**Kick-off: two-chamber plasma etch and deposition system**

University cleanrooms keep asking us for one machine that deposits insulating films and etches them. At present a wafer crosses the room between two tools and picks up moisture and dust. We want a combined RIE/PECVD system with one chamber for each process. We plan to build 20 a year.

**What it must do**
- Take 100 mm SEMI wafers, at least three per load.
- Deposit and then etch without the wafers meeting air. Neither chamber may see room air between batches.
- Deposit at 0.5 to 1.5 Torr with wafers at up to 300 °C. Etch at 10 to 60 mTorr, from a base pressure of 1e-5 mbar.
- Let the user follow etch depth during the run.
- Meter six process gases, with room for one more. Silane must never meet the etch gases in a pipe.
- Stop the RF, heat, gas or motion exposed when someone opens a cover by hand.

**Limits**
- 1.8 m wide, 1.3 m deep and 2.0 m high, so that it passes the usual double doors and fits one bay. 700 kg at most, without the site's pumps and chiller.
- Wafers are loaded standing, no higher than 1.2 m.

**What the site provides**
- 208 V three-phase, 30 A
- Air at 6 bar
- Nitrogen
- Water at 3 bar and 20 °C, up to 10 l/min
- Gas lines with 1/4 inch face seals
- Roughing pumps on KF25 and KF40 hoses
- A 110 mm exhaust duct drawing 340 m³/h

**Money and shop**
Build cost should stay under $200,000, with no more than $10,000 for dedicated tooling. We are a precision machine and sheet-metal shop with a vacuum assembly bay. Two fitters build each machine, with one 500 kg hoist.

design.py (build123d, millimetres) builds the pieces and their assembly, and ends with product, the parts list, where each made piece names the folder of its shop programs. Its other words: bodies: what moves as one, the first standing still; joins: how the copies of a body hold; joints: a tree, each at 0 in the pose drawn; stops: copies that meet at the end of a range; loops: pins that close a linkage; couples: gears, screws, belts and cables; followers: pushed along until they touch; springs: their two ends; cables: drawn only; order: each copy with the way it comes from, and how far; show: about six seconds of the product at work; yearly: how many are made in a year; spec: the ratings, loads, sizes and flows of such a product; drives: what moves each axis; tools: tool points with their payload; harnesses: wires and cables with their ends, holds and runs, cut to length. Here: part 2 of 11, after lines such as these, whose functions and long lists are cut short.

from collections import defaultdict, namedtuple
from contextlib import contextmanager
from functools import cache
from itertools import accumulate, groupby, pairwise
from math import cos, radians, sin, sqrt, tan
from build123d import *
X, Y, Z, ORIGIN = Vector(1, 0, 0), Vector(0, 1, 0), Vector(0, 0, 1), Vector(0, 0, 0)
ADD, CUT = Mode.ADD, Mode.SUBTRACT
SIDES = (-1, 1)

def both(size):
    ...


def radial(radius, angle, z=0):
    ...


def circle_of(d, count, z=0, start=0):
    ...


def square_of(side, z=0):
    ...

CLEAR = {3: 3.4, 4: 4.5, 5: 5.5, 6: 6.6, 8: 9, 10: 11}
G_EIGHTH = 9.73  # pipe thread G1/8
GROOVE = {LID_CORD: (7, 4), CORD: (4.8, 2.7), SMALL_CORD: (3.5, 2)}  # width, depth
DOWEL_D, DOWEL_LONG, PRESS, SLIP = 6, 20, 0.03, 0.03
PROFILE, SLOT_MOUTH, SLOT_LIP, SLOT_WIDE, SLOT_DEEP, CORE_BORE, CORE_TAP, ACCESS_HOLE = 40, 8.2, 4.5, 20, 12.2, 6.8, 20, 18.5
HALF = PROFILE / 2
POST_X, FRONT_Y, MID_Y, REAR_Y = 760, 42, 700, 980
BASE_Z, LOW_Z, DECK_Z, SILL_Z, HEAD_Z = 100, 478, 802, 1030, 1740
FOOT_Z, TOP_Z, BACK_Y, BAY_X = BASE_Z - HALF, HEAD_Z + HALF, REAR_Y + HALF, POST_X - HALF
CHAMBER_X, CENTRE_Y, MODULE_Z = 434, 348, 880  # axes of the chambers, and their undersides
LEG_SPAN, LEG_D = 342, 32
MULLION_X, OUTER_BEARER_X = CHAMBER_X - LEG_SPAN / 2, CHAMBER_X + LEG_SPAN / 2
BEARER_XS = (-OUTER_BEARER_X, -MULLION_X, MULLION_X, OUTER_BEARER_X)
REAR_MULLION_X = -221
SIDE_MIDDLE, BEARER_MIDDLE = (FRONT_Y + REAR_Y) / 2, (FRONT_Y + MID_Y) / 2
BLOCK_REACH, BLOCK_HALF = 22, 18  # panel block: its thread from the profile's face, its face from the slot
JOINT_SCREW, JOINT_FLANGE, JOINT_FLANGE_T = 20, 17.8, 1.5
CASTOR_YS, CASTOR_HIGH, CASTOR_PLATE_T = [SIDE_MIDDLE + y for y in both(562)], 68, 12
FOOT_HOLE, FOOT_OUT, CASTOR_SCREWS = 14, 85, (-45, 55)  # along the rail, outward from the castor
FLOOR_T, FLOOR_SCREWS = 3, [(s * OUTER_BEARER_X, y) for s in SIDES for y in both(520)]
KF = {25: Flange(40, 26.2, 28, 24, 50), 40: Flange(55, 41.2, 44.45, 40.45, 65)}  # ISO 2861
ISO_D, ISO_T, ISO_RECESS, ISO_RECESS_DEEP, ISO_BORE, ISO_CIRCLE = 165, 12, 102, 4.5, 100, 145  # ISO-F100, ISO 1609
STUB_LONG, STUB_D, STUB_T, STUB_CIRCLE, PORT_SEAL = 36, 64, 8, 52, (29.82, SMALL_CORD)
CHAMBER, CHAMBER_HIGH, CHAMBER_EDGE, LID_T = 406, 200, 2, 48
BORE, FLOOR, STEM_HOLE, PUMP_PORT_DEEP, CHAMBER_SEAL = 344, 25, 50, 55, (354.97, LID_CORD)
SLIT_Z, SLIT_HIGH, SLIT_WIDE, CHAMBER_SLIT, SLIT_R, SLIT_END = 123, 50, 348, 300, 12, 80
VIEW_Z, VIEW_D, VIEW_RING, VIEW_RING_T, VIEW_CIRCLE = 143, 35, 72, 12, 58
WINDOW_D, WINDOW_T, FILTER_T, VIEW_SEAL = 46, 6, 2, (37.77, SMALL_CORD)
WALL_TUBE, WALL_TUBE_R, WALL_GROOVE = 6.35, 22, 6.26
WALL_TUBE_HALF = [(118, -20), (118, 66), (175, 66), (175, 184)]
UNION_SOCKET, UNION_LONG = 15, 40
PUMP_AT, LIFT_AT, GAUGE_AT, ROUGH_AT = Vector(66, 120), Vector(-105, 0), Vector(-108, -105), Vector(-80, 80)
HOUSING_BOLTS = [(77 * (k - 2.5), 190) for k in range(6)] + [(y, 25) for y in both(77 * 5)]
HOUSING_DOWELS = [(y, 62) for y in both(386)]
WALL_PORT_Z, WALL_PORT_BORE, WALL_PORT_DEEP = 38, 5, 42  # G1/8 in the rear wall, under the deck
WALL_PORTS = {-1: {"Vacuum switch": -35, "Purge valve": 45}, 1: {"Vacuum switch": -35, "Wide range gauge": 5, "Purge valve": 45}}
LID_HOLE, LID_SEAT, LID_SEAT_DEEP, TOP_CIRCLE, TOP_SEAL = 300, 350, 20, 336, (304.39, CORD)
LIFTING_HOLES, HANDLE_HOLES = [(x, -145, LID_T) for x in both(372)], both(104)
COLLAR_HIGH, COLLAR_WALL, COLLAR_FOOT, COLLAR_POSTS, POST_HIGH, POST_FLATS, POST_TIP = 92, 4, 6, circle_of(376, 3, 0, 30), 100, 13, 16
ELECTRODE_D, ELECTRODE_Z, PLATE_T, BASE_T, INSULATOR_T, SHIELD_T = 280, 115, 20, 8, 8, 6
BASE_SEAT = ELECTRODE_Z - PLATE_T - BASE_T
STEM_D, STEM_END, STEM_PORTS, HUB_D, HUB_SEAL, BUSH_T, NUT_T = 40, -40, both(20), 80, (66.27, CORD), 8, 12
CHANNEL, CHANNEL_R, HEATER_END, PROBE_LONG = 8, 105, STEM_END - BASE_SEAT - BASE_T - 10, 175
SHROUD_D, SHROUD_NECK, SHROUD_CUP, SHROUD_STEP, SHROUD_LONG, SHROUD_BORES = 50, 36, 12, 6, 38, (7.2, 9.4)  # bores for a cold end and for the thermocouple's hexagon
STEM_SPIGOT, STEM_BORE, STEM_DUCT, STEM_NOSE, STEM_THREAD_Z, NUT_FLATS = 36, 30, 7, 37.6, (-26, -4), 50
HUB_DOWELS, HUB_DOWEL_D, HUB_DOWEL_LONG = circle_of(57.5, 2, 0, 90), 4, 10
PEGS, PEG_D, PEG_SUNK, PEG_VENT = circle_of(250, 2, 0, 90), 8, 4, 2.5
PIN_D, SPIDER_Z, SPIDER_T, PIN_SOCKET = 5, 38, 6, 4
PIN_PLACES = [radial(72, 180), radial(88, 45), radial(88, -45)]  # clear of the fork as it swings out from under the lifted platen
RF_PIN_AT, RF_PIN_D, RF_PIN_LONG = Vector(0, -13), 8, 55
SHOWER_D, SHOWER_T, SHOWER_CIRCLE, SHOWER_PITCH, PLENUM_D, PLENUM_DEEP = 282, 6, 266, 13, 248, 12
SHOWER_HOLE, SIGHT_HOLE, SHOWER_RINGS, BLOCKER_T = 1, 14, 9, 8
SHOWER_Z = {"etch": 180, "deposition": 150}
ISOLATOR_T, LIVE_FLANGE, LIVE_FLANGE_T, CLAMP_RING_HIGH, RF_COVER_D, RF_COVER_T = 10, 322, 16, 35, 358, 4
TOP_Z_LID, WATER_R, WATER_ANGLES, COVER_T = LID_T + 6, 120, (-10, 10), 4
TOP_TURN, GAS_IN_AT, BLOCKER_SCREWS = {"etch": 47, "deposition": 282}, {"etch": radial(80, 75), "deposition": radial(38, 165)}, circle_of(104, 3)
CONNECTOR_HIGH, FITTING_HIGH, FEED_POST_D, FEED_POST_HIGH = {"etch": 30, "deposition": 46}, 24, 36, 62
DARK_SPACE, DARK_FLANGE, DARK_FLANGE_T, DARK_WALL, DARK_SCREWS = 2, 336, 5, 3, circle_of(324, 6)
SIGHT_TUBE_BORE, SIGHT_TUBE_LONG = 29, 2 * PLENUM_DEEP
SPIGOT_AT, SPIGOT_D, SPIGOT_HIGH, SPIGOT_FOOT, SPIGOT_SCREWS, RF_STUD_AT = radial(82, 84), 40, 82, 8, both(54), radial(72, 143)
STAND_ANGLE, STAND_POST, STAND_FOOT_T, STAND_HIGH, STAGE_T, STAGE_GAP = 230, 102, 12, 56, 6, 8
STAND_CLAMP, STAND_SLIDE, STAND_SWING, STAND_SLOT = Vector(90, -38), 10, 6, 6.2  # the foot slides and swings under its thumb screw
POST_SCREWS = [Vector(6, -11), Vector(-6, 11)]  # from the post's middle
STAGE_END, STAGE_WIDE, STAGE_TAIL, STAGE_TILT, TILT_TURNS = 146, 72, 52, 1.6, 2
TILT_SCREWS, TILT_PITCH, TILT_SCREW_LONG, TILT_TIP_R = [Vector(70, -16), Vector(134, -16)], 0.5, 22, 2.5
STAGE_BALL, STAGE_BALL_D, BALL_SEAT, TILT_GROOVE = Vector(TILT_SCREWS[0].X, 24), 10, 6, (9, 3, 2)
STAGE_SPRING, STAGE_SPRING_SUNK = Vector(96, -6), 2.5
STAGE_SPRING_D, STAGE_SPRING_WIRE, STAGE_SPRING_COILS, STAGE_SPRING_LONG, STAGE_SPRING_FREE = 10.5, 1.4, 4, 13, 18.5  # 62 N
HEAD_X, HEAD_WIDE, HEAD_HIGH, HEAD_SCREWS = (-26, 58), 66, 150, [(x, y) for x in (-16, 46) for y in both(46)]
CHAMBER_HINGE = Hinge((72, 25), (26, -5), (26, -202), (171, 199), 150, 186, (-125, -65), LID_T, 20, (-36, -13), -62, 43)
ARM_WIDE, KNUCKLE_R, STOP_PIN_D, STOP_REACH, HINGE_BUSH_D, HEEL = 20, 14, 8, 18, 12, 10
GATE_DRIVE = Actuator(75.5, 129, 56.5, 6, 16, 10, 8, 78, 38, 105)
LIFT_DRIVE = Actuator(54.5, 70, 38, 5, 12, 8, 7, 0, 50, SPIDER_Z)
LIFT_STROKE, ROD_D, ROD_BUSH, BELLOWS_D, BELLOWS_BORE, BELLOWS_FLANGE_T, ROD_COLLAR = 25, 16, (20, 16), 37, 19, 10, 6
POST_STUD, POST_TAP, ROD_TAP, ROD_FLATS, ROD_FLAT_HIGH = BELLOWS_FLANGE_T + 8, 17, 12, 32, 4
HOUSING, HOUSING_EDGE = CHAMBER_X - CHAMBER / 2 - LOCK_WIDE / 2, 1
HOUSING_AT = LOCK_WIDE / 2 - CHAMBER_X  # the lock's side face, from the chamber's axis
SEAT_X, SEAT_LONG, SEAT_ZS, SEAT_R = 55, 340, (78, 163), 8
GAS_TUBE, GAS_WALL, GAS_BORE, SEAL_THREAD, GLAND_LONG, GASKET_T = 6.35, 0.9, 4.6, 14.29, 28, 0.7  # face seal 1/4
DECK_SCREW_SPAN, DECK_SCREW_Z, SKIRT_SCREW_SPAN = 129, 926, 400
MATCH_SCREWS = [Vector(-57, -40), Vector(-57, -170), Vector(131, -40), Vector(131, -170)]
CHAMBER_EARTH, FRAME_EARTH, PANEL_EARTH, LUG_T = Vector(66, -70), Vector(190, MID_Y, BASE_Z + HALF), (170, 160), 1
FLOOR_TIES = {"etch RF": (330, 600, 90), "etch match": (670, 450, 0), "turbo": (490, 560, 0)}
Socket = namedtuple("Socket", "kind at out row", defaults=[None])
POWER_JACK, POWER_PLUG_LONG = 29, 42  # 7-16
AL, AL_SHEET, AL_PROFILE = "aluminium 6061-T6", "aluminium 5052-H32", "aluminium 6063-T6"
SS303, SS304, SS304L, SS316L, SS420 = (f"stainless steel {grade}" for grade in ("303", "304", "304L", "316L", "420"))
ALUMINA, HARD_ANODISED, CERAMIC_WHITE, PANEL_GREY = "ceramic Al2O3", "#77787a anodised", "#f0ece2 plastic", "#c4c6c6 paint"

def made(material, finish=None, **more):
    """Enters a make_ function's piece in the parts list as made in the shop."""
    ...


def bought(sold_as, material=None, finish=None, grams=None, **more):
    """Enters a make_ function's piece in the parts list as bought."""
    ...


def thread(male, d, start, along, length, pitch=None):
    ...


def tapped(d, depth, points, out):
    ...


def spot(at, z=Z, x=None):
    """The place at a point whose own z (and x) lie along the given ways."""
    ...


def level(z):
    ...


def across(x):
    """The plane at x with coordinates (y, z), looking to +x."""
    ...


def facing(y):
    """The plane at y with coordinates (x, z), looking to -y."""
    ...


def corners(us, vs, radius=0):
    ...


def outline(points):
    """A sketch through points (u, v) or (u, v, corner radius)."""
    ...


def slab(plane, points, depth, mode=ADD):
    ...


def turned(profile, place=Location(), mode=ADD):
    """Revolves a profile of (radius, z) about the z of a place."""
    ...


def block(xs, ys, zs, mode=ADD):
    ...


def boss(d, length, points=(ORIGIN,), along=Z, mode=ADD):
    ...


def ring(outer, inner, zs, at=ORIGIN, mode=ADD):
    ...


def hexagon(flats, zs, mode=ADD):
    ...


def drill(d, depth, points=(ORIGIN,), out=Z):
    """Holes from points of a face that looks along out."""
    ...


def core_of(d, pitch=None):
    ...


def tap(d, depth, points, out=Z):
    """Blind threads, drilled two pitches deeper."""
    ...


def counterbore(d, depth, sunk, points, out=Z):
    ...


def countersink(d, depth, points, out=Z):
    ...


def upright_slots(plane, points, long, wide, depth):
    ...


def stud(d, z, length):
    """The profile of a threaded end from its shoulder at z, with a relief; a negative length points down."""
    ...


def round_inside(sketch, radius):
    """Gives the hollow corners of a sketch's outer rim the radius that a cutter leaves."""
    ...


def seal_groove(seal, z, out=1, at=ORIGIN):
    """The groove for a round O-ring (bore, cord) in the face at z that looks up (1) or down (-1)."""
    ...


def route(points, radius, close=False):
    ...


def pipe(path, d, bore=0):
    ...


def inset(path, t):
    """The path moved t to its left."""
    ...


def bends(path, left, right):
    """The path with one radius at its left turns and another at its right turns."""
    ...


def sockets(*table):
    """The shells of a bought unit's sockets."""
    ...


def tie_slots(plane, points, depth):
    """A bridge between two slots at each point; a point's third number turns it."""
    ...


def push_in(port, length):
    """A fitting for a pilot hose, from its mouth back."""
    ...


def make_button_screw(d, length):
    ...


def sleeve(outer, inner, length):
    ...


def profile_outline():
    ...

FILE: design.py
def profile(length, access=(), tapped_ends=SIDES, through=(), through_d=CLEAR[8]):
    """Slotted profile along z about its middle. access: (z, side) of holes that let a joint's screw down onto the far slot's lips."""
    with BuildPart() as member:
        slab(level(-length / 2), profile_outline(), length)
        drill(CORE_BORE, length, [Z * length / 2])
        for end in tapped_ends:
            drill(8, CORE_TAP, [Z * end * length / 2], Z * end)
        for z, side in access:
            drill(ACCESS_HOLE, PROFILE - SLOT_LIP, [Z * z + side * HALF], side)
        for z, side in through:
            drill(through_d, PROFILE, [Z * z + side * HALF], side)
    return member.part


def post(bottom, top, joints, tapped_ends=()):
    return profile(top - bottom, [(z - (top + bottom) / 2, side) for z in joints for side in (X, Y)], tapped_ends)


@made(AL_PROFILE)
def make_front_post():
    return post(FOOT_Z, DECK_Z + HALF, (BASE_Z, DECK_Z))


@made(AL_PROFILE)
def make_rear_post():
    return post(FOOT_Z, TOP_Z, (BASE_Z, LOW_Z, DECK_Z, SILL_Z, HEAD_Z))


@made(AL_PROFILE)
def make_gas_box_post():
    return post(DECK_Z + HALF, TOP_Z, (SILL_Z, HEAD_Z), SIDES)


@made(AL_PROFILE)
def make_side_rail():
    return profile(REAR_Y - FRONT_Y - PROFILE, [(MID_Y - SIDE_MIDDLE, side) for side in (X, Y)])


@made(AL_PROFILE)
def make_base_rail():
    """The feet stand under its centre line, and their stems pass up into it."""
    feet = [(y + s * FOOT_OUT - SIDE_MIDDLE, Y) for y, s in zip(CASTOR_YS, SIDES)]
    return profile(REAR_Y - FRONT_Y - PROFILE, [(MID_Y - SIDE_MIDDLE, X)], through=feet, through_d=FOOT_HOLE)


@made(AL_PROFILE)
def make_short_rail():
    return profile(REAR_Y - MID_Y - PROFILE)


@made(AL_PROFILE)
def make_cross_rail():
    return profile(2 * BAY_X, [(x, X) for x in BEARER_XS] + [(s * MULLION_X, Y) for s in SIDES])


@made(AL_PROFILE)
def make_long_rail():
    return profile(2 * BAY_X)


@made(AL_PROFILE)
def make_low_rail():
    return profile(2 * BAY_X, [(REAR_MULLION_X, -Y)])


@made(AL_PROFILE)
def make_sill_rail():
    return profile(2 * BAY_X, [(REAR_MULLION_X, Y), (0, -Y)])


@made(AL_PROFILE)
def make_head_rail():
    return profile(2 * BAY_X, [(0, Y)])


@made(AL_PROFILE)
def make_bearer():
    return profile(MID_Y - FRONT_Y - PROFILE, through=[(CENTRE_Y + y - BEARER_MIDDLE, X) for y in both(LEG_SPAN)])


@made(AL_PROFILE)
def make_mullion():
    return profile(DECK_Z - BASE_Z - PROFILE)


@made(AL_PROFILE)
def make_rear_mullion():
    return profile(SILL_Z - LOW_Z - PROFILE)


@made(AL_PROFILE)
def make_gas_box_mullion():
    return profile(HEAD_Z - SILL_Z - PROFILE)


def slot_nut(d):
    """Its spring clip bears on the slot's floor and clamps it under the lips, so that it stays where it is put, in upright slots too."""
    half = [(3.9, 1.2), (3.9, 0), (6.75, 0), (6.75, -4), (4.35, -6.4)]
    with BuildPart() as nut:
        slab(across(-8), half + [(-u, v) for u, v in half[::-1]], 22)
        drill(d, 7.6, [Z * 1.2])
        slab(facing(2), [(5, -6.2), (13, SLOT_LIP - SLOT_DEEP), (14, SLOT_LIP - SLOT_DEEP), (14, SLOT_LIP - SLOT_DEEP + 0.3), (7, -6.2)], 4)
    return nut.part


@bought("T-slot nut with spring clip, for profile slot 8, M5, steel", "steel", "zinc steel", 14, threads=tapped(5, 7.6, [Z * 1.2], Z))
def make_slot_nut():
    return slot_nut(5)


@bought("T-slot nut with spring clip, for profile slot 8, M8, steel", "steel", "zinc steel", 12, threads=tapped(8, 7.6, [Z * 1.2], Z))
def make_large_slot_nut():
    return slot_nut(8)


@bought("flanged button head screw M8 x 20 for profile joints, ISO 7380-2, 10.9", "steel", "zinc steel", 13, threads=[thread(True, 8, Z * -JOINT_SCREW, Z, JOINT_SCREW)])
def make_joint_screw():
    """Its flange spreads the 12 kN of 20 N m over 108 mm2 of the slot's lips: 111 MPa."""
    with BuildPart() as screw:
        add(make_button_screw(8, JOINT_SCREW))
        boss(JOINT_FLANGE, JOINT_FLANGE_T)
    return screw.part


@bought("die-cast panel fixing block with earthing spring clip for slot 8, M5", "zinc", "zinc steel", 66, threads=tapped(5, 14, [(BLOCK_HALF, 0, BLOCK_REACH)], X))
def make_panel_block():
    with BuildPart() as holder:
        block((-8, BLOCK_HALF), both(18), (0, BLOCK_REACH + 9))
        block(both(8), both(8), (-SLOT_LIP, 0))
        block(both(14), both(8), (-SLOT_LIP - 3, -SLOT_LIP))
        drill(5, 14, [(BLOCK_HALF, 0, BLOCK_REACH)], X)
    return holder.part


@made("mild steel S235", "zinc steel")
def make_castor_plate():
    """It runs on under the corner post, which stands on it."""
    with BuildPart() as plate:
        slab(level(-CASTOR_PLATE_T / 2), corners(both(PROFILE), (CASTOR_SCREWS[0] - 15, BACK_Y - CASTOR_YS[1]), 6), CASTOR_PLATE_T)
        top = Z * CASTOR_PLATE_T / 2
        drill(10, CASTOR_PLATE_T, [top])
        drill(12, CASTOR_PLATE_T, [top + Y * FOOT_OUT])
        drill(CLEAR[8], CASTOR_PLATE_T, [top + Y * y for y in CASTOR_SCREWS])
    return plate.part


CASTOR = "low swivel machine castor, 50 nylon wheel, 200 kg, stem M10"


@bought(CASTOR, "steel", "zinc steel", 220, threads=[thread(True, 10, ORIGIN, Z, 11)])
def make_castor_fork():
    with BuildPart() as fork:
        boss(10, 11)
        boss(40, 14, along=-Z)
        for x in (-17, 14.5):
            slab(across(x), [(-12, -10), (18, -10), (34, -54, 6), (14, -54, 6)], 2.5)
        boss(8, 34, [(-17, 23, 25 - CASTOR_HIGH)], X)
    return fork.part


@bought(CASTOR, "PA6", "white plastic", 60)
def make_castor_wheel():
    with BuildPart() as wheel:
        turned([(4, -14), (25, -14, 3), (25, 14, 3), (4, 14)], spot((0, 23, 25 - CASTOR_HIGH), X))
    return wheel.part


@bought("levelling foot M12 x 80, base 60, with lock nut", "steel", "zinc steel", 190, threads=[thread(True, 12, Z * 28, Z, 80)])
def make_levelling_foot():
    with BuildPart() as foot:
        turned([(0, 0), (30, 0), (30, 4.4), (12, 15), (6, 15), (6, 108), (0, 108)])
        hexagon(17, (21, 28))
        hexagon(19, (CASTOR_HIGH - 6, CASTOR_HIGH))
    return foot.part


@made(AL_SHEET)
def make_floor_plate():
    with BuildPart() as plate:
        slab(level(0), corners(both(2 * BAY_X - 4), both(MID_Y - FRONT_Y - PROFILE - 4), 3), FLOOR_T)
        drill(CLEAR[5], FLOOR_T, FLOOR_SCREWS, -Z)
        tie_slots(level(0), [(x, y - BEARER_MIDDLE, turn) for x, y, turn in FLOOR_TIES.values()], FLOOR_T)
    return plate.part


# ======== Chambers
def slit(x, width, depth, middle=0, radius=SLIT_R):
    slab(across(x), corners([middle + y for y in both(width)], [SLIT_Z + z for z in both(SLIT_HIGH)], radius), depth, CUT)


def stub_seat(at, depth):
    """The port for a KF25 stub in an underside."""
    drill(KF[25].bore, depth, [at], -Z)
    tap(5, 10, [at + hole for hole in circle_of(STUB_CIRCLE, 3)], -Z)


def iso_holes(z=0):
    return circle_of(ISO_CIRCLE, 8, z, 22.5)


def view_seat(place, depth):
    out, (width, deep) = heading(place), GROOVE[VIEW_SEAL[1]]
    drill(VIEW_D, depth, [place.position], out)
    turned(corners([sum(VIEW_SEAL) / 2 + r for r in both(width)], (-deep, 0)), place, CUT)
    tap(4, 10, [point(place, at) for at in circle_of(VIEW_CIRCLE, 4, 0, 45)], out)


WALL_TUBE_PATH = WALL_TUBE_HALF + [(-x, z) for x, z in WALL_TUBE_HALF[::-1]]


def wall_groove():
    """The outline of the groove that a wall tube is pressed into."""
    half = WALL_GROOVE / 2
    wide, tight = WALL_TUBE_R + half, WALL_TUBE_R - half
    return bends(inset(WALL_TUBE_PATH, -half), wide, tight) + bends(inset(WALL_TUBE_PATH, half), tight, wide)[::-1]


def chamber_body(rear):
    """rear: the side in y that carries the hinges, as the left chamber stands turned half round."""
    half, hinge = CHAMBER / 2, CHAMBER_HINGE
    with BuildPart() as body:
        slab(level(0), corners(both(CHAMBER), both(CHAMBER), CHAMBER_EDGE), CHAMBER_HIGH)
        drill(BORE, CHAMBER_HIGH - FLOOR, [Z * CHAMBER_HIGH])
        seal_groove(CHAMBER_SEAL, CHAMBER_HIGH)
        slab(across(HOUSING_AT + SEAT_X), corners(both(SEAT_LONG), SEAT_ZS, SEAT_R), HOUSING - SEAT_X)  # the gate's seat
        slit(HOUSING_AT, CHAMBER_SLIT, -HOUSING_AT - SLIT_END)
        tap(6, 13, [(-half, y, z) for y, z in HOUSING_BOLTS], -X)
        drill(DOWEL_D - PRESS, DOWEL_LONG / 2 + 2, [(-half, y, z) for y, z in HOUSING_DOWELS], -X)
        tap(10, 20, square_of(LEG_SPAN, CHAMBER_HIGH))  # for eye bolts
        tap(5, 12, [(half, k * DECK_SCREW_SPAN, DECK_SCREW_Z - MODULE_Z) for k in (0, rear)], X)
        view_seat(spot((0, -rear * half, VIEW_Z), Y * -rear, X), half - BORE / 2 + 2)
        for s in SIDES:  # at the rear as at the front
            slab(facing(s * (half - WALL_TUBE / 2) + WALL_TUBE / 2), wall_groove(), WALL_TUBE, CUT)
        tap(8, 18, [(s * hinge.bolt_x, rear * half, CHAMBER_HIGH + z) for s in SIDES for z in hinge.bolts], Y * rear)
        tap(8, 16, square_of(LEG_SPAN), -Z)
        drill(STEM_HOLE, FLOOR, out=-Z)
        drill(HUB_DOWEL_D - PRESS, HUB_DOWEL_LONG / 2 + 1, [at + Z * FLOOR for at in HUB_DOWELS])
        ports = [(x, rear * half, WALL_PORT_Z) for x in WALL_PORTS[rear].values()]
        drill(WALL_PORT_BORE, WALL_PORT_DEEP, ports, Y * rear)
        tap(G_EIGHTH, 9, ports, Y * rear)
        drill(ISO_BORE, PUMP_PORT_DEEP, [PUMP_AT], -Z)  # ISO-F100
        drill(ISO_RECESS, ISO_RECESS_DEEP, [PUMP_AT], -Z)
        tap(8, 13, [PUMP_AT + at for at in iso_holes()], -Z)
        rod_seat(LIFT_AT, LIFT_DRIVE, FLOOR)
        for at in (GAUGE_AT, ROUGH_AT):
            stub_seat(at, FLOOR)
        if rear > 0:
            tap(5, 11, MATCH_SCREWS, -Z)
        else:
            tap(5, 9, [CHAMBER_EARTH], -Z)
    return body.part


LIFT_THREADS = tapped(LIFT_DRIVE.screw, 10, [LIFT_AT + hole for hole in square_of(LIFT_DRIVE.holes)], -Z)


@made(AL, threads=LIFT_THREADS)
def make_etch_chamber():
    return chamber_body(1)


@made(AL, threads=LIFT_THREADS)
def make_deposition_chamber():
    return chamber_body(-1)


@made(SS304)
def make_chamber_leg():
    return sleeve(LEG_D, CLEAR[8], MODULE_Z - DECK_Z - HALF)


@made(SS316L, "blackened steel")
def make_wall_tube():
    with BuildPart() as tube:
        pipe(route([(x, 0, z) for x, z in WALL_TUBE_PATH], WALL_TUBE_R), WALL_TUBE, GAS_BORE)
    return tube.part


@bought("compression union for 1/4 tube or hose stub", SS316L, "stainless", 30)
def make_tube_union():
    """About the first tube's end."""
    far = UNION_SOCKET - UNION_LONG
    with BuildPart() as union:
        boss(11, UNION_LONG, [Z * far])
        for zs in ((far, far + 12), (far + 17, UNION_SOCKET - 17), (UNION_SOCKET - 12, UNION_SOCKET)):
            hexagon(14, zs)
        drill(GAS_BORE, UNION_LONG, [Z * UNION_SOCKET])
        drill(WALL_TUBE, UNION_SOCKET, [Z * UNION_SOCKET])
        drill(WALL_TUBE, UNION_SOCKET, [Z * far], -Z)
    return union.part


@made(AL)
def make_viewport_ring():
    recess = WINDOW_T + FILTER_T + 0.2
    with BuildPart() as frame:
        turned([(WINDOW_D / 2 + 0.2, 0), (VIEW_RING / 2, 0), (VIEW_RING / 2, VIEW_RING_T, 1.5), (VIEW_D / 2, VIEW_RING_T, 1), (VIEW_D / 2, recess), (WINDOW_D / 2 + 0.2, recess)])
        counterbore(4, VIEW_RING_T, 4, circle_of(VIEW_CIRCLE, 4, VIEW_RING_T, 45))
    return frame.part


@bought("quartz window 46 x 6", "quartz glass", "clear", 22)
def make_window():
    with BuildPart() as window:
        boss(WINDOW_D, WINDOW_T)
    return window.part


@bought("UV-blocking long-pass filter glass 420 nm, 46 x 2, optical density 5 below 380 nm", "soda-lime glass", "clear", 8)
def make_ultraviolet_filter():  # on the window's air side
    with BuildPart() as glass:
        boss(WINDOW_D, FILTER_T)
    return glass.part


# ======== Lower electrodes and lifts
def channel_path():
    """The loop of the water channel or the heater: out from the stem, round the plate and back."""
    leg, bend = STEM_PORTS[1], 15
    centre = Vector(leg + bend, -sqrt((CHANNEL_R - bend) ** 2 - (leg + bend) ** 2))
    meet = centre.normalized() * CHANNEL_R
    with BuildLine(mode=Mode.PRIVATE) as path:
        for s in SIDES:
            Line((s * leg, 0), (s * leg, centre.Y))
            TangentArc((s * leg, centre.Y), (s * meet.X, meet.Y), tangent=(0, -1))
        ThreePointArc(meet, (0, CHANNEL_R), (-meet.X, meet.Y))
    return path.wire()


def electrode_plate():
    turned([(0, 0), (ELECTRODE_D / 2, 0), (ELECTRODE_D / 2, PLATE_T, 1), (0, PLATE_T)])
    extrude(Face(channel_path().offset_2d(CHANNEL / 2)), CHANNEL, dir=Z, mode=CUT)
    drill(PIN_D + 0.5, PLATE_T, PIN_PLACES, -Z)


@made(AL, HARD_ANODISED)
def make_electrode_plate():
    with BuildPart() as plate:
        electrode_plate()
    return plate.part


@made(AL)
def make_pedestal_plate():  # bare: an anodic coat would craze at 350 C, and radiate
    with BuildPart() as plate:
        electrode_plate()
        tap(6, 12, [ORIGIN], -Z)
    return plate.part


STEM_THREAD = thread(True, STEM_D, Z * (STEM_THREAD_Z[0] - BASE_SEAT), Z, STEM_THREAD_Z[1] - STEM_THREAD_Z[0])
STEM_FOOT, HUB_FOOT, HUB_T = STEM_END - BASE_SEAT, FLOOR - BASE_SEAT, 8
STEM_NECK, STEM_NECK_ZS = 33, (HUB_FOOT + HUB_T + 3, -3)


def electrode_base():
    """It closes the plate's channel."""
    ring(ELECTRODE_D, STEM_SPIGOT, (0, BASE_T))
    drill(PIN_D + 1, BASE_T, PIN_PLACES, -Z)


@made(AL, HARD_ANODISED)
def make_electrode_base():
    with BuildPart() as base:
        electrode_base()
        drill(PEG_D, PEG_SUNK, PEGS, -Z)
    return base.part


@made(AL)
def make_pedestal_base():
    with BuildPart() as base:
        electrode_base()
    return base.part


@made("PEEK", "#c8b89a plastic")
def make_electrode_peg():
    """Two centre the live electrode in its shield, and take the stem nut's torque."""
    with BuildPart() as peg:
        ring(PEG_D - 0.15, PEG_VENT, (0, INSULATOR_T + 2 * PEG_SUNK - 0.5))
    return peg.part


@bought(f"ISO2338 {HUB_DOWEL_D}x{HUB_DOWEL_LONG}", SS303, "stainless")
def make_hub_dowel():
    with BuildPart() as pin:
        boss(HUB_DOWEL_D, HUB_DOWEL_LONG)
    return pin.part


def hub_dowel_holes(z):
    drill(HUB_DOWEL_D + 0.1, HUB_DOWEL_LONG / 2, [at + Z * z for at in HUB_DOWELS], -Z)


def stem(hub):
    """About the base's underside."""
    start, spigot = STEM_THREAD_Z[0] - BASE_SEAT, (STEM_SPIGOT - 0.06) / 2
    turned([(0, STEM_FOOT), (STEM_NOSE / 2, STEM_FOOT), (STEM_NOSE / 2, start), (STEM_D / 2, start), *hub, (STEM_D / 2, 0), (spigot, 0), (spigot, BASE_T), (0, BASE_T)])


@made(AL, HARD_ANODISED, threads=[STEM_THREAD, *tapped(6, 12, [RF_PIN_AT + Z * STEM_FOOT], -Z)])
def make_electrode_stem():
    ports = [(x, 0, STEM_FOOT) for x in STEM_PORTS]
    with BuildPart() as body:
        stem([])
        drill(STEM_DUCT, BASE_T - STEM_FOOT, ports, -Z)
        tap(G_EIGHTH, 9, ports, -Z)
        tap(6, 12, [RF_PIN_AT + Z * STEM_FOOT], -Z)
    return body.part


@made(AL, threads=[STEM_THREAD])
def make_pedestal_stem():
    """Its thin neck is the heat break: 0.5 W/K."""
    with BuildPart() as body:
        stem([(STEM_D / 2, HUB_FOOT), (HUB_D / 2, HUB_FOOT), (HUB_D / 2, HUB_FOOT + HUB_T), (STEM_D / 2, HUB_FOOT + HUB_T, 2)])
        ring(STEM_D, STEM_NECK, STEM_NECK_ZS, mode=CUT)
        drill(STEM_BORE, BASE_T - STEM_FOOT, [Z * BASE_T])
        seal_groove(HUB_SEAL, HUB_FOOT, -1)
        hub_dowel_holes(HUB_FOOT)
    return body.part


@bought("sheathed thermocouple type K, 4.5 x 185, screw tip M6", SS304, "stainless", 25, threads=[thread(True, 6, ORIGIN, Z, 10)])
def make_pedestal_thermocouple():
    with BuildPart() as probe:
        turned([(0, 10), (3, 10), (3, 0), (4.5, 0), (4.5, -4), (2.25, -4), (2.25, -PROBE_LONG), (0, -PROBE_LONG)])
        hexagon(8, (-PROBE_LONG, 12 - PROBE_LONG))
    return probe.part


@bought("tubular heater 8 mm, 208 V 2000 W, with thermal cut-out", SS304, "stainless", 230)
def make_pedestal_heater():
    path = Pos(0, 0, CHANNEL / 2) * channel_path()
    with BuildPart() as heater:
        pipe(path, CHANNEL - 0.04)
        boss(CHANNEL - 1, 6 - HEATER_END, [(x, 0, 6) for x in STEM_PORTS], -Z)
    return heater.part


@made("PEEK", "#c8b89a plastic")
def make_terminal_shroud():
    """About the pedestal stem's end. Each cold end with its terminal, and the thermocouple, is held in a bore of its own."""
    r, nose = SHROUD_D / 2, STEM_NOSE / 2 + 0.1
    with BuildPart() as shroud:
        turned([(0, -SHROUD_LONG), (SHROUD_NECK / 2, -SHROUD_LONG), (SHROUD_NECK / 2, -SHROUD_STEP), (r, -SHROUD_STEP), (r, SHROUD_CUP), (nose, SHROUD_CUP), (nose, 0), (0, 0)])
        drill(SHROUD_BORES[0], SHROUD_LONG, [X * x for x in STEM_PORTS])
        drill(SHROUD_BORES[1], SHROUD_LONG)
        drill(4, r, [(0, r, SHROUD_CUP / 2)], Y)
    return shroud.part


@made(ALUMINA, CERAMIC_WHITE)
def make_electrode_insulator():
    with BuildPart() as disc:
        ring(ELECTRODE_D + 2, STEM_D + 1, (0, INSULATOR_T))
        drill(PIN_D + 3, INSULATOR_T, PIN_PLACES, -Z)
        drill(PEG_D + 1, INSULATOR_T, PEGS, -Z)
        seal_groove(HUB_SEAL, INSULATOR_T)
    return disc.part


@made(AL, HARD_ANODISED)
def make_ground_shield():
    seat, rim, r = BASE_SEAT - INSULATOR_T - FLOOR, ELECTRODE_Z - 1 - FLOOR, ELECTRODE_D / 2 + 2
    with BuildPart() as shield:
        turned([(STEM_HOLE / 2, 0), (HUB_D / 2, 0), (HUB_D / 2, seat - SHIELD_T, 2), (r + 4, seat - SHIELD_T), (r + 4, rim), (r, rim), (r, seat), (STEM_HOLE / 2, seat)])
        seal_groove(HUB_SEAL, seat)
        seal_groove(HUB_SEAL, 0, -1)
        drill(PIN_D + 2, seat, PIN_PLACES, -Z)
        drill(PEG_D, PEG_SUNK, [at + Z * seat for at in PEGS])
        hub_dowel_holes(0)
    return shield.part


@made("PEEK", "#c8b89a plastic")
def make_stem_bush():
    with BuildPart() as bush:
        turned([(STEM_D / 2 + 0.1, -BUSH_T), (31, -BUSH_T), (31, 0), (STEM_HOLE / 2 - 0.1, 0), (STEM_HOLE / 2 - 0.1, FLOOR - 1), (STEM_D / 2 + 0.1, FLOOR - 1)])
    return bush.part


@made(SS303, threads=tapped(STEM_D, NUT_T, [ORIGIN], Z))
def make_stem_nut():
    with BuildPart() as nut:
        hexagon(NUT_FLATS, (-NUT_T, 0))
        drill(STEM_D, NUT_T)
    return nut.part

@made("copper", "chrome", threads=[thread(True, 6, ORIGIN, Z, 10)])
def make_rf_pin():
    with BuildPart() as pin:
        turned([(0, -RF_PIN_LONG), (RF_PIN_D / 2, -RF_PIN_LONG, 2), (RF_PIN_D / 2, 0), *stud(6, 0, 10)])
    return pin.part


@bought("water hose fitting G1/8 for 10 hose", SS316L, "stainless", 18, threads=[thread(True, G_EIGHTH, ORIGIN, -Z, 7)])
def make_water_fitting():
    with BuildPart() as fitting:
        turned([(3, -7), (G_EIGHTH / 2, -7), (G_EIGHTH / 2, 0), (7, 0), (7, FITTING_HIGH), (3, FITTING_HIGH)])
        hexagon(15, (0, 8))
        drill(6, 8, out=-Z)
    return fitting.part


@bought("water hose fitting G1/8 for 8 hose", "brass", "chrome", 16, threads=[thread(True, G_EIGHTH, ORIGIN, -Z, 7)])
def make_wall_hose_fitting():
    return make_water_fitting()


@made(AL)
def make_lift_spider():
    with BuildPart() as spider:
        with BuildSketch() as plan:
            Circle(HUB_D / 2 + 20)
            for at in (LIFT_AT, *PIN_PLACES[1:]):
                SlotCenterPoint(at / 2, at, 24 if at is LIFT_AT else 14)
            round_inside(plan, 6)
            Circle(HUB_D / 2 + 4, mode=CUT)
        extrude(plan.sketch, SPIDER_T)
        drill(PIN_D + 0.1, PIN_SOCKET, [at + Z * SPIDER_T for at in PIN_PLACES])
        drill(2, SPIDER_T, PIN_PLACES, -Z)
        countersink(6, SPIDER_T, [LIFT_AT + Z * SPIDER_T])
    return spider.part


@made(ALUMINA, CERAMIC_WHITE)
def make_lift_pin():
    long = ELECTRODE_Z - 1 - SPIDER_Z - SPIDER_T + PIN_SOCKET
    with BuildPart() as pin:
        turned([(0, 0), (PIN_D / 2 - 0.03, 0), (PIN_D / 2 - 0.03, long, 1.5), (0, long)])
    return pin.part


# ======== Bellows-sealed cylinders of the lifts and gates
def rod_seat(at, unit, depth):
    drill(ROD_D + 1, depth, [at], -Z)
    drill(*ROD_BUSH, [at], -Z)
    tap(unit.screw, 10, [at + hole for hole in square_of(unit.holes)], -Z)


def post_length(unit):
    return unit.bellows + ROD_COLLAR + unit.nose + unit.out


def bellows_flange(unit):
    with BuildPart() as flange:
        slab(level(-BELLOWS_FLANGE_T), corners(both(unit.holes + 15), both(unit.holes + 15), 6), BELLOWS_FLANGE_T)
        drill(ROD_D + 2, BELLOWS_FLANGE_T)
        drill(CLEAR[unit.screw], BELLOWS_FLANGE_T, square_of(unit.holes))
        seal_groove(PORT_SEAL, 0)
    return flange.part


def post_threads(unit):
    return [thread(True, unit.screw, ORIGIN, Z, POST_STUD)]


def cylinder_post(unit):
    with BuildPart() as pillar:
        hexagon(2 * unit.screw, (-post_length(unit), 0))
        boss(unit.screw, POST_STUD)
        tap(unit.screw, POST_TAP, [Z * -post_length(unit)], -Z)
    return pillar.part


def rod_collar(unit):
    """The faces of the rod's collar: the piston's, and the one that the bellows is welded to."""
    return -BELLOWS_FLANGE_T - unit.bellows - ROD_COLLAR, -BELLOWS_FLANGE_T - unit.bellows


def push_rod(unit):
    """A spanner on the collar's flats keeps the screws' torque off the bellows."""
    (low, high), r = rod_collar(unit), ROD_D / 2 - 0.05
    with BuildPart() as rod:
        turned([*stud(unit.stud, low, -12)[::-1], (BELLOWS_D / 2, low), (BELLOWS_D / 2, high), (r, high), (r, unit.reach), (0, unit.reach)])
        for s in SIDES:
            block(both(BELLOWS_D), (s * ROD_FLATS / 2, s * BELLOWS_D), (low, low + ROD_FLAT_HIGH), CUT)
        tap(6, ROD_TAP, [Z * unit.reach])
    return rod.part


def cylinder_ports(unit):
    """The rod's side, then the cap's: straight fittings on a gate, elbows on a lift."""
    face, zs = -unit.square / 2, (-8.2, 8.2 - unit.length)
    if unit.out:
        return [Socket("fitting", Vector(0, face - 14, z), -Y) for z in zs]
    return [Socket("fitting", Vector(0, face - reach, z - 14), -Z) for z, reach in zip(zs, (21, 9))]


def reed_lead(unit):
    return Socket("lead", Vector(0, unit.square / 2 + 4, -unit.length / 2), Y)


def cylinder_body(unit):
    """About the face that the rod leaves."""
    with BuildPart() as body:
        slab(level(-unit.length), corners(both(unit.square), both(unit.square), 6), unit.length)
        drill(unit.rod + 0.1, unit.length - 16)
        drill(unit.screw + 0.6, unit.length, square_of(unit.holes))
        block(both(6), (unit.square / 2, reed_lead(unit).at.Y), (8 - unit.length, -8))
        for port in cylinder_ports(unit):
            if not unit.out:
                block(both(11), (port.at.Y - 5.5, -unit.square / 2), (port.at.Z + 8.5, port.at.Z + 19.5))
            push_in(port, 14)
            boss(4, 14, [port.at - port.out * 11], X)
    return body.part


def cylinder_rod(unit):
    """About its outer end."""
    with BuildPart() as rod:
        boss(unit.rod, unit.length - 16 + unit.nose, along=-Z)
        drill(unit.stud, 14)
    return rod.part


LIFT_CYLINDER = "compact air cylinder 40 x 25, inside thread M8, with reed switches and meter-out throttle elbows"
GATE_CYLINDER = "compact air cylinder 63 x 80, inside thread M10, with reed switches and meter-out throttle fittings"


@bought(LIFT_CYLINDER, "aluminium", "aluminium", 370)
def make_lift_cylinder():
    return cylinder_body(LIFT_DRIVE)


@bought(LIFT_CYLINDER, "steel", "chrome", 70, threads=tapped(LIFT_DRIVE.stud, 14, [ORIGIN], Z))
def make_lift_piston():
    return cylinder_rod(LIFT_DRIVE)


@bought(GATE_CYLINDER, "aluminium", "aluminium", 1150)
def make_gate_cylinder():
    return cylinder_body(GATE_DRIVE)


@bought(GATE_CYLINDER, "steel", "chrome", 180, threads=tapped(GATE_DRIVE.stud, 14, [ORIGIN], Z))
def make_gate_piston():
    return cylinder_rod(GATE_DRIVE)


@made(SS316L)
def make_lift_flange():
    return bellows_flange(LIFT_DRIVE)


@made(SS316L)
def make_gate_flange():
    return bellows_flange(GATE_DRIVE)


@made(SS316L)
def make_lift_bellows():  # made as a stack of edge-welded diaphragms 0.13 thick; drawn as their envelope
    return sleeve(BELLOWS_D, BELLOWS_BORE, LIFT_DRIVE.bellows)


@made(SS316L)
def make_gate_bellows():  # made as a stack of edge-welded diaphragms 0.13 thick; drawn as their envelope
    return sleeve(BELLOWS_D, BELLOWS_BORE, GATE_DRIVE.bellows)


@made(SS303, threads=post_threads(LIFT_DRIVE))
def make_lift_post():
    return cylinder_post(LIFT_DRIVE)


@made(SS303, threads=post_threads(GATE_DRIVE))
def make_gate_post():
    return cylinder_post(GATE_DRIVE)


@made(SS316L)
def make_lift_rod():
    return push_rod(LIFT_DRIVE)


@made(SS316L)
def make_gate_rod():
    return push_rod(GATE_DRIVE)


@made("PEEK", "#c8b89a plastic")
def make_rod_bush():
    return sleeve(ROD_BUSH[0] + 2 * PRESS, ROD_D, ROD_BUSH[1])


# ======== Chamber lids and top electrodes
def chamber_lid(process):
    hinge = CHAMBER_HINGE
    slab(level(0), corners(both(CHAMBER), both(CHAMBER), 4), LID_T)
    drill(LID_HOLE, LID_T, out=-Z)
    drill(LID_SEAT, LID_SEAT_DEEP, [Z * LID_T])
    seal_groove(TOP_SEAL, LID_T - LID_SEAT_DEEP)
    tap(6, 17, circle_of(TOP_CIRCLE, 6, LID_T - LID_SEAT_DEEP, TOP_TURN[process] + 30))
    tap(8, 16, [(s * (hinge.arm_x + ARM_WIDE / 2), CHAMBER / 2 + y, LID_T) for s in SIDES for y in hinge.screws])
    tap(12, 20, LIFTING_HOLES)


@made(AL)
def make_etch_lid():
    with BuildPart() as lid:
        chamber_lid("etch")
        tap(5, 10, [(x, -CHAMBER / 2, LID_T / 2) for x in HANDLE_HOLES], -Y)
    return lid.part


@made(AL, threads=tapped(6, 14, [at + Z * LID_T for at in COLLAR_POSTS], Z))
def make_deposition_lid():
    with BuildPart() as lid:
        chamber_lid("deposition")
        tap(6, 14, [at + Z * LID_T for at in COLLAR_POSTS])
        tap(4, 8, DARK_SCREWS, -Z)
    return lid.part


def top_electrode(process, rim):
    """The water-cooled gas box over a showerhead, about its top face."""
    under = SHOWER_Z[process] + SHOWER_T - CHAMBER_HIGH - TOP_Z_LID
    turned([(0, 0), *rim, (SHOWER_D / 2, rim[-1][1]), (SHOWER_D / 2, under), (PLENUM_D / 2, under), (PLENUM_D / 2, under + PLENUM_DEEP), (0, under + PLENUM_DEEP)])
    ring(2 * WATER_R + 20, 2 * WATER_R - 20, (-2 * COVER_T, 0), mode=CUT)
    section = Plane.XZ * outline(corners([WATER_R + r for r in both(12)], (-2 * COVER_T - CHANNEL, 0)))
    revolve(Rot(0, 0, WATER_ANGLES[1]) * section, Axis.Z, 360 - 2 * WATER_ANGLES[1], mode=CUT)
    drill(12, 2 * COVER_T + CHANNEL, [radial(WATER_R, angle) for angle in WATER_ANGLES])
    drill(core_of(G_EIGHTH), -under, [GAS_IN_AT[process]])
    tap(G_EIGHTH, 9, [GAS_IN_AT[process]])
    tap(4, 8, circle_of(SHOWER_CIRCLE, 6, under), -Z)
    return under


def on_stand(points):
    """Points of the endpoint stand, in the etch top electrode."""
    return [Vector(at).rotate(Axis.Z, STAND_ANGLE - TOP_TURN["etch"]) for at in points]


@made(AL)
def make_etch_top_electrode():
    flange = TOP_Z_LID - LID_T + LID_SEAT_DEEP
    with BuildPart() as top:
        under = top_electrode("etch", [(LID_SEAT / 2 - 0.5, 0, 2), (LID_SEAT / 2 - 0.5, -flange), (LID_HOLE / 2 - 0.2, -flange), (LID_HOLE / 2 - 0.2, -TOP_Z_LID)])
        counterbore(6, flange, 7, circle_of(TOP_CIRCLE, 6, 0, 30))
        view_seat(Location(), -under)
        tap(6, 11, on_stand([STAND_CLAMP]))
    return top.part


@made(AL)
def make_deposition_top_electrode():
    with BuildPart() as top:
        under = top_electrode("deposition", [(LIVE_FLANGE / 2, 0), (LIVE_FLANGE / 2, -LIVE_FLANGE_T)])
        seal_groove(TOP_SEAL, -LIVE_FLANGE_T, -1)
        tap(4, 10, [at + Z * (under + PLENUM_DEEP) for at in BLOCKER_SCREWS], -Z)
        tap(5, 10, [SPIGOT_AT + X * x for x in SPIGOT_SCREWS] + [RF_STUD_AT])
    return top.part


@made(AL)
def make_channel_cover():
    with BuildPart() as cover:
        ring(2 * WATER_R + 19.9, 2 * WATER_R - 19.9, (-2 * COVER_T, 0))
        drill(G_EIGHTH, 2 * COVER_T, [radial(WATER_R, angle) for angle in WATER_ANGLES])
    return cover.part


def showerhead(sight):
    with BuildPart() as plate:
        turned([(0, 0), (SHOWER_D / 2, 0, 2), (SHOWER_D / 2, SHOWER_T), (0, SHOWER_T)])
        countersink(4, SHOWER_T, circle_of(SHOWER_CIRCLE, 6), -Z)
        drill(sight, SHOWER_T, out=-Z)
        drill(SHOWER_HOLE, SHOWER_T, [at for k in range(1, SHOWER_RINGS + 1) for at in circle_of(SHOWER_PITCH * 2 * k, 6 * k)], -Z)
    return plate.part


@made(AL, HARD_ANODISED)
def make_etch_showerhead():
    return showerhead(SIGHT_HOLE)


@made(AL, HARD_ANODISED)
def make_deposition_showerhead():
    return showerhead(SHOWER_HOLE)


@made(AL)
def make_blocker_plate():
    with BuildPart() as plate:
        turned([(0, -BLOCKER_T / 2), (46, -BLOCKER_T / 2), (46, 0), (59, 0), (59, -BLOCKER_T), (0, -BLOCKER_T)])
        drill(2, BLOCKER_T, circle_of(84, 12) + circle_of(40, 6))
        countersink(4, BLOCKER_T, [at - Z * BLOCKER_T for at in BLOCKER_SCREWS], -Z)
    return plate.part


ISOLATOR_SPIGOT = [(LID_HOLE / 2 - 0.5, -LID_T), (LID_HOLE / 2 - 0.5, 0), (LIVE_FLANGE / 2, 0)]


@made(ALUMINA, CERAMIC_WHITE)
def make_lid_isolator():
    bore = SHOWER_D / 2 + 0.5
    with BuildPart() as isolator:
        turned([(bore, -LID_T), *ISOLATOR_SPIGOT, (LIVE_FLANGE / 2, ISOLATOR_T), (bore, ISOLATOR_T)])
    return isolator.part


@made("PEEK", CERAMIC_WHITE)
def make_clamp_ring():
    seat, inner, outer = -ISOLATOR_T - LIVE_FLANGE_T, LIVE_FLANGE / 2 + 0.3, LID_SEAT / 2 - 0.5
    with BuildPart() as clamp:
        turned([(LID_HOLE / 2, 0), (LID_HOLE / 2, 12), (inner, 24), (inner, CLAMP_RING_HIGH), (outer, CLAMP_RING_HIGH), (outer, seat), (inner, seat), (inner, 0)])
        drill(CLEAR[6], CLAMP_RING_HIGH - seat, circle_of(TOP_CIRCLE, 6, CLAMP_RING_HIGH, 30))
    return clamp.part


@made(AL_SHEET)
def make_rf_cover():
    """The earthed guard over the live electrode. It spreads the screws' load on the clamp ring, and lets the cooling air out."""
    with BuildPart() as cover:
        boss(RF_COVER_D, RF_COVER_T)
        drill(CLEAR[6], RF_COVER_T, circle_of(TOP_CIRCLE, 6, 0, 30), -Z)
        drill(14, RF_COVER_T, [radial(WATER_R, angle) for angle in WATER_ANGLES], -Z)
        for d, at in ((24, GAS_IN_AT["deposition"]), (POWER_JACK + 0.4, RF_STUD_AT), (SPIGOT_D + 2, SPIGOT_AT)):
            drill(d, RF_COVER_T, [at], -Z)
        with BuildSketch():
            with PolarLocations(115, 11, 200, 132):
                SlotOverall(50, 5)
        extrude(amount=RF_COVER_T, mode=CUT)
    return cover.part


@made(AL)
def make_rf_screen():
    """The cover is screwed down on it: it shuts the shield, and returns the RF current to the lid all round."""
    return sleeve(RF_COVER_D, LID_SEAT, TOP_Z_LID - LID_T + CLAMP_RING_HIGH)


@made(AL)
def make_dark_space_shield():
    """Earthed, and too close to the live electrode's flank for a plasma to burn there. About the lid's underside."""
    bore, inner, foot, step = LID_HOLE / 2, SHOWER_D / 2 + DARK_SPACE, SHOWER_Z["deposition"] + 1 - CHAMBER_HIGH, -LID_SEAT_DEEP - 1
    with BuildPart() as shield:
        turned([(bore, 0), (DARK_FLANGE / 2, 0), (DARK_FLANGE / 2, -DARK_FLANGE_T), (bore + DARK_WALL, -DARK_FLANGE_T), (bore + DARK_WALL, foot), (inner, foot), (inner, step), (bore, step)])
        countersink(4, DARK_FLANGE_T, [at - Z * DARK_FLANGE_T for at in DARK_SCREWS], -Z)
    return shield.part


@made(AL)
def make_sight_tube():
    """It crosses the plenum, and keeps the gas from the showerhead's sight hole."""
    return sleeve(VIEW_D + 2 * PRESS, SIGHT_TUBE_BORE, SIGHT_TUBE_LONG)


@made(AL)
def make_collar():
    r = CHAMBER / 2
    with BuildPart() as collar:
        turned([(RF_COVER_D / 2 + 0.5, 0), (r, 0), (r, COLLAR_HIGH), (r - COLLAR_WALL, COLLAR_HIGH), (r - COLLAR_WALL, COLLAR_FOOT, 2), (RF_COVER_D / 2 + 0.5, COLLAR_FOOT)])
        drill(CLEAR[6], COLLAR_FOOT, COLLAR_POSTS, -Z)
    return collar.part


@made(SS303, "blackened steel", threads=[thread(True, 6, ORIGIN, -Z, 18)])
def make_collar_post():
    with BuildPart() as pillar:
        hexagon(POST_FLATS, (0, POST_HIGH - POST_TIP))
        turned([(0, -18), (3, -18), (3, 1), (5, 1), (5, POST_HIGH, 2), (0, POST_HIGH)])
    return pillar.part


@made("PTFE", CERAMIC_WHITE)
def make_duct_spigot():
    """Blows cooling air over the top electrode through its side holes."""
    with BuildPart() as spigot:
        slab(level(0), corners(both(SPIGOT_SCREWS[1] * 2 + 14), both(SPIGOT_D + 4), 12), SPIGOT_FOOT)
        boss(SPIGOT_D, SPIGOT_HIGH)
        drill(SPIGOT_D - 8, SPIGOT_HIGH, out=-Z)
        drill(22, SPIGOT_D, [(0, SPIGOT_D / 2, 24)], Y)
        drill(CLEAR[5], SPIGOT_FOOT, [X * x for x in SPIGOT_SCREWS], -Z)
    return spigot.part


@bought("worm-drive hose clamp 32-50", SS304, "stainless", 20)
def make_duct_clamp():
    with BuildPart() as clamp:
        ring(SPIGOT_D + 7, SPIGOT_D, (-10, 0))
        boss(9, 22, [(-11, -SPIGOT_D / 2 - 6, -5)], X)
    return clamp.part


@bought("RF feed post 20 A with 7-16 bulkhead jack, stud M5", "brass", "chrome", 190, threads=[thread(True, 5, ORIGIN, -Z, 8), thread(True, POWER_JACK, Z * FEED_POST_HIGH, -Z, FEED_POST_HIGH - CLAMP_RING_HIGH - 1)])
def make_rf_feed_post():
    with BuildPart() as feed:
        turned([(0, -8), (2.5, -8), (2.5, 0), (10, 0), (10, CLAMP_RING_HIGH - 6), (FEED_POST_D / 2, CLAMP_RING_HIGH - 6), (FEED_POST_D / 2, CLAMP_RING_HIGH),
                (POWER_JACK / 2, CLAMP_RING_HIGH), (POWER_JACK / 2, FEED_POST_HIGH), (0, FEED_POST_HIGH)])
    return feed.part


@bought("bulkhead nut M29 x 1.5", "brass", "chrome", 14, threads=tapped(POWER_JACK, 5, [ORIGIN], -Z))
def make_feed_post_nut():
    with BuildPart() as nut:
        hexagon(34, (0, 5))
        drill(POWER_JACK, 5, out=-Z)
    return nut.part


def connector_threads(process):
    return [thread(True, G_EIGHTH, ORIGIN, -Z, 7), thread(True, SEAL_THREAD, Z * (CONNECTOR_HIGH[process] - 13), Z, 11)]


def gas_connector(high):
    boss(G_EIGHTH, high - 10, [Z * -7])
    hexagon(16, (0, 14))
    male_seal(Z * high, Z)
    drill(GAS_BORE, high + 7, [Z * high])


@bought("face seal 1/4 male connector, G1/8 with O-ring", SS316L, "stainless", 40, threads=connector_threads("etch"))
def make_gas_connector():
    with BuildPart() as connector:
        gas_connector(CONNECTOR_HIGH["etch"])
    return connector.part


@bought("ceramic gas break 5 kV, face seal 1/4 male to G1/8 with O-ring", SS316L, "stainless", 55, threads=connector_threads("deposition"))
def make_gas_break():
    """Keeps the showerhead's RF off the gas line."""
    with BuildPart() as connector:
        gas_connector(CONNECTOR_HIGH["deposition"])
        ring(14, G_EIGHTH, (14, 28))
    return connector.part


# ======== Endpoint detector
@made(AL)
def make_stand_foot():
    with BuildPart() as foot:
        with BuildSketch():
            add(outline(corners((STAND_POST - 28, STAND_POST + 24), (STAND_CLAMP.Y - 16, 30), 4)))
            with Locations(STAND_CLAMP):
                SlotCenterToCenter(STAND_SLIDE, STAND_SLOT, mode=CUT)
        extrude(amount=STAND_FOOT_T)
        countersink(6, STAND_FOOT_T, [at + X * STAND_POST for at in POST_SCREWS], -Z)
    return foot.part


def knurled_head(d, zs):
    turned([(0, zs[0]), (d / 2, zs[0]), (d / 2, zs[1] - 1), (d / 2 - 1, zs[1]), (0, zs[1])])


@bought("knurled thumb screw DIN 464 M6 x 20", SS303, "stainless", 28, threads=[thread(True, 6, ORIGIN, -Z, 20)])
def make_stand_screw():
    with BuildPart() as screw:
        boss(6, 20, along=-Z)
        boss(12, 10)
        knurled_head(24, (10, 15))
    return screw.part


@made(AL)
def make_stand_post():
    high = STAND_HIGH - STAND_FOOT_T
    with BuildPart() as pillar:
        slab(level(0), corners(both(26), both(38), 3), high)
        tap(6, 12, POST_SCREWS, -Z)
        tap(6, 16, [at + Z * high for at in POST_SCREWS])
    return pillar.part


def stage_outline(front):
    half = [(front, STAGE_WIDE / 2, 4), (STAND_POST - 20, STAGE_WIDE / 2, 20), (STAGE_END, STAGE_TAIL / 2, 6)]
    return [(x, -y, r) for x, y, r in half] + half[::-1]


@made(SS303)
def make_stage_base():
    """A seat for the ball, a groove for the front tilt screw and a flat for the rear one."""
    long, wide, deep = TILT_GROOVE
    with BuildPart() as plate:
        slab(level(0), stage_outline(HEAD_X[1]), STAGE_T)
        countersink(6, STAGE_T, [at + (STAND_POST, 0, STAGE_T) for at in POST_SCREWS])
        drill(BALL_SEAT, 3, [STAGE_BALL + Z * STAGE_T])
        drill(6, STAGE_T, [STAGE_SPRING], -Z)
        upright_slots(level(STAGE_T), [TILT_SCREWS[0]], long, wide, -deep)
    return plate.part


@bought("bearing ball 10, stainless", SS420, "stainless", 4)
def make_stage_ball():
    with BuildPart() as ball:
        Sphere(STAGE_BALL_D / 2)
    return ball.part


@bought("fine adjusting screw M6 x 0.5 x 22, ball tip, knurled knob", SS303, "stainless", 16, threads=[thread(True, 6, Z * 4, Z, TILT_SCREW_LONG - 4, TILT_PITCH)])
def make_tilt_screw():
    """From its tip."""
    with BuildPart() as screw:
        with Locations(Z * TILT_TIP_R):
            Sphere(TILT_TIP_R)
        boss(6, TILT_SCREW_LONG - 3, [Z * 3])
        knurled_head(18, (TILT_SCREW_LONG, TILT_SCREW_LONG + 8))
    return screw.part


@made(SS304)
def make_stage_spring():
    return sleeve(STAGE_SPRING_D, STAGE_SPRING_D - 2 * STAGE_SPRING_WIRE, STAGE_SPRING_LONG)


@made(AL)
def make_stage_plate():
    with BuildPart() as plate:
        slab(level(0), stage_outline(HEAD_X[0] - 12), STAGE_T)
        drill(34, STAGE_T, out=-Z)
        drill(CLEAR[4], STAGE_T, HEAD_SCREWS, -Z)
        drill(6, STAGE_T, TILT_SCREWS, -Z)
        drill(BALL_SEAT, 3, [STAGE_BALL], -Z)
        drill(7.5, STAGE_T, [STAGE_SPRING], -Z)
        drill(STAGE_SPRING_D + 0.5, STAGE_SPRING_SUNK, [STAGE_SPRING + Z * STAGE_T])
    return plate.part


HEAD_SOCKETS = {name: Socket(kind, Vector(0, -HEAD_WIDE / 2, z), -Y) for name, kind, z in (("endpoint", "M12 8", 74), ("camera", "M8 4", 20))}


@bought("laser endpoint camera, power over Ethernet 48 V 5 W", "aluminium", "black anodised", 900, threads=tapped(4, 8, HEAD_SCREWS, -Z))
def make_endpoint_head():
    with BuildPart() as head:
        slab(level(0), corners(HEAD_X, both(HEAD_WIDE), 2), HEAD_HIGH)
        sockets(*HEAD_SOCKETS.values())
        boss(32, 58, along=-Z)
        drill(20, 4, [Z * -58], -Z)
        drill(4, 8, HEAD_SCREWS, -Z)
    return head.part


# ======== Lid hinges and gas springs
def stop_pin_at(hinge):
    """The arm's tail lands on the pin when the lid is open."""
    return Vector(0, *hinge.axis) + Vector(0, STOP_REACH, -KNUCKLE_R - STOP_PIN_D / 2).rotate(Axis.X, -hinge.swing)
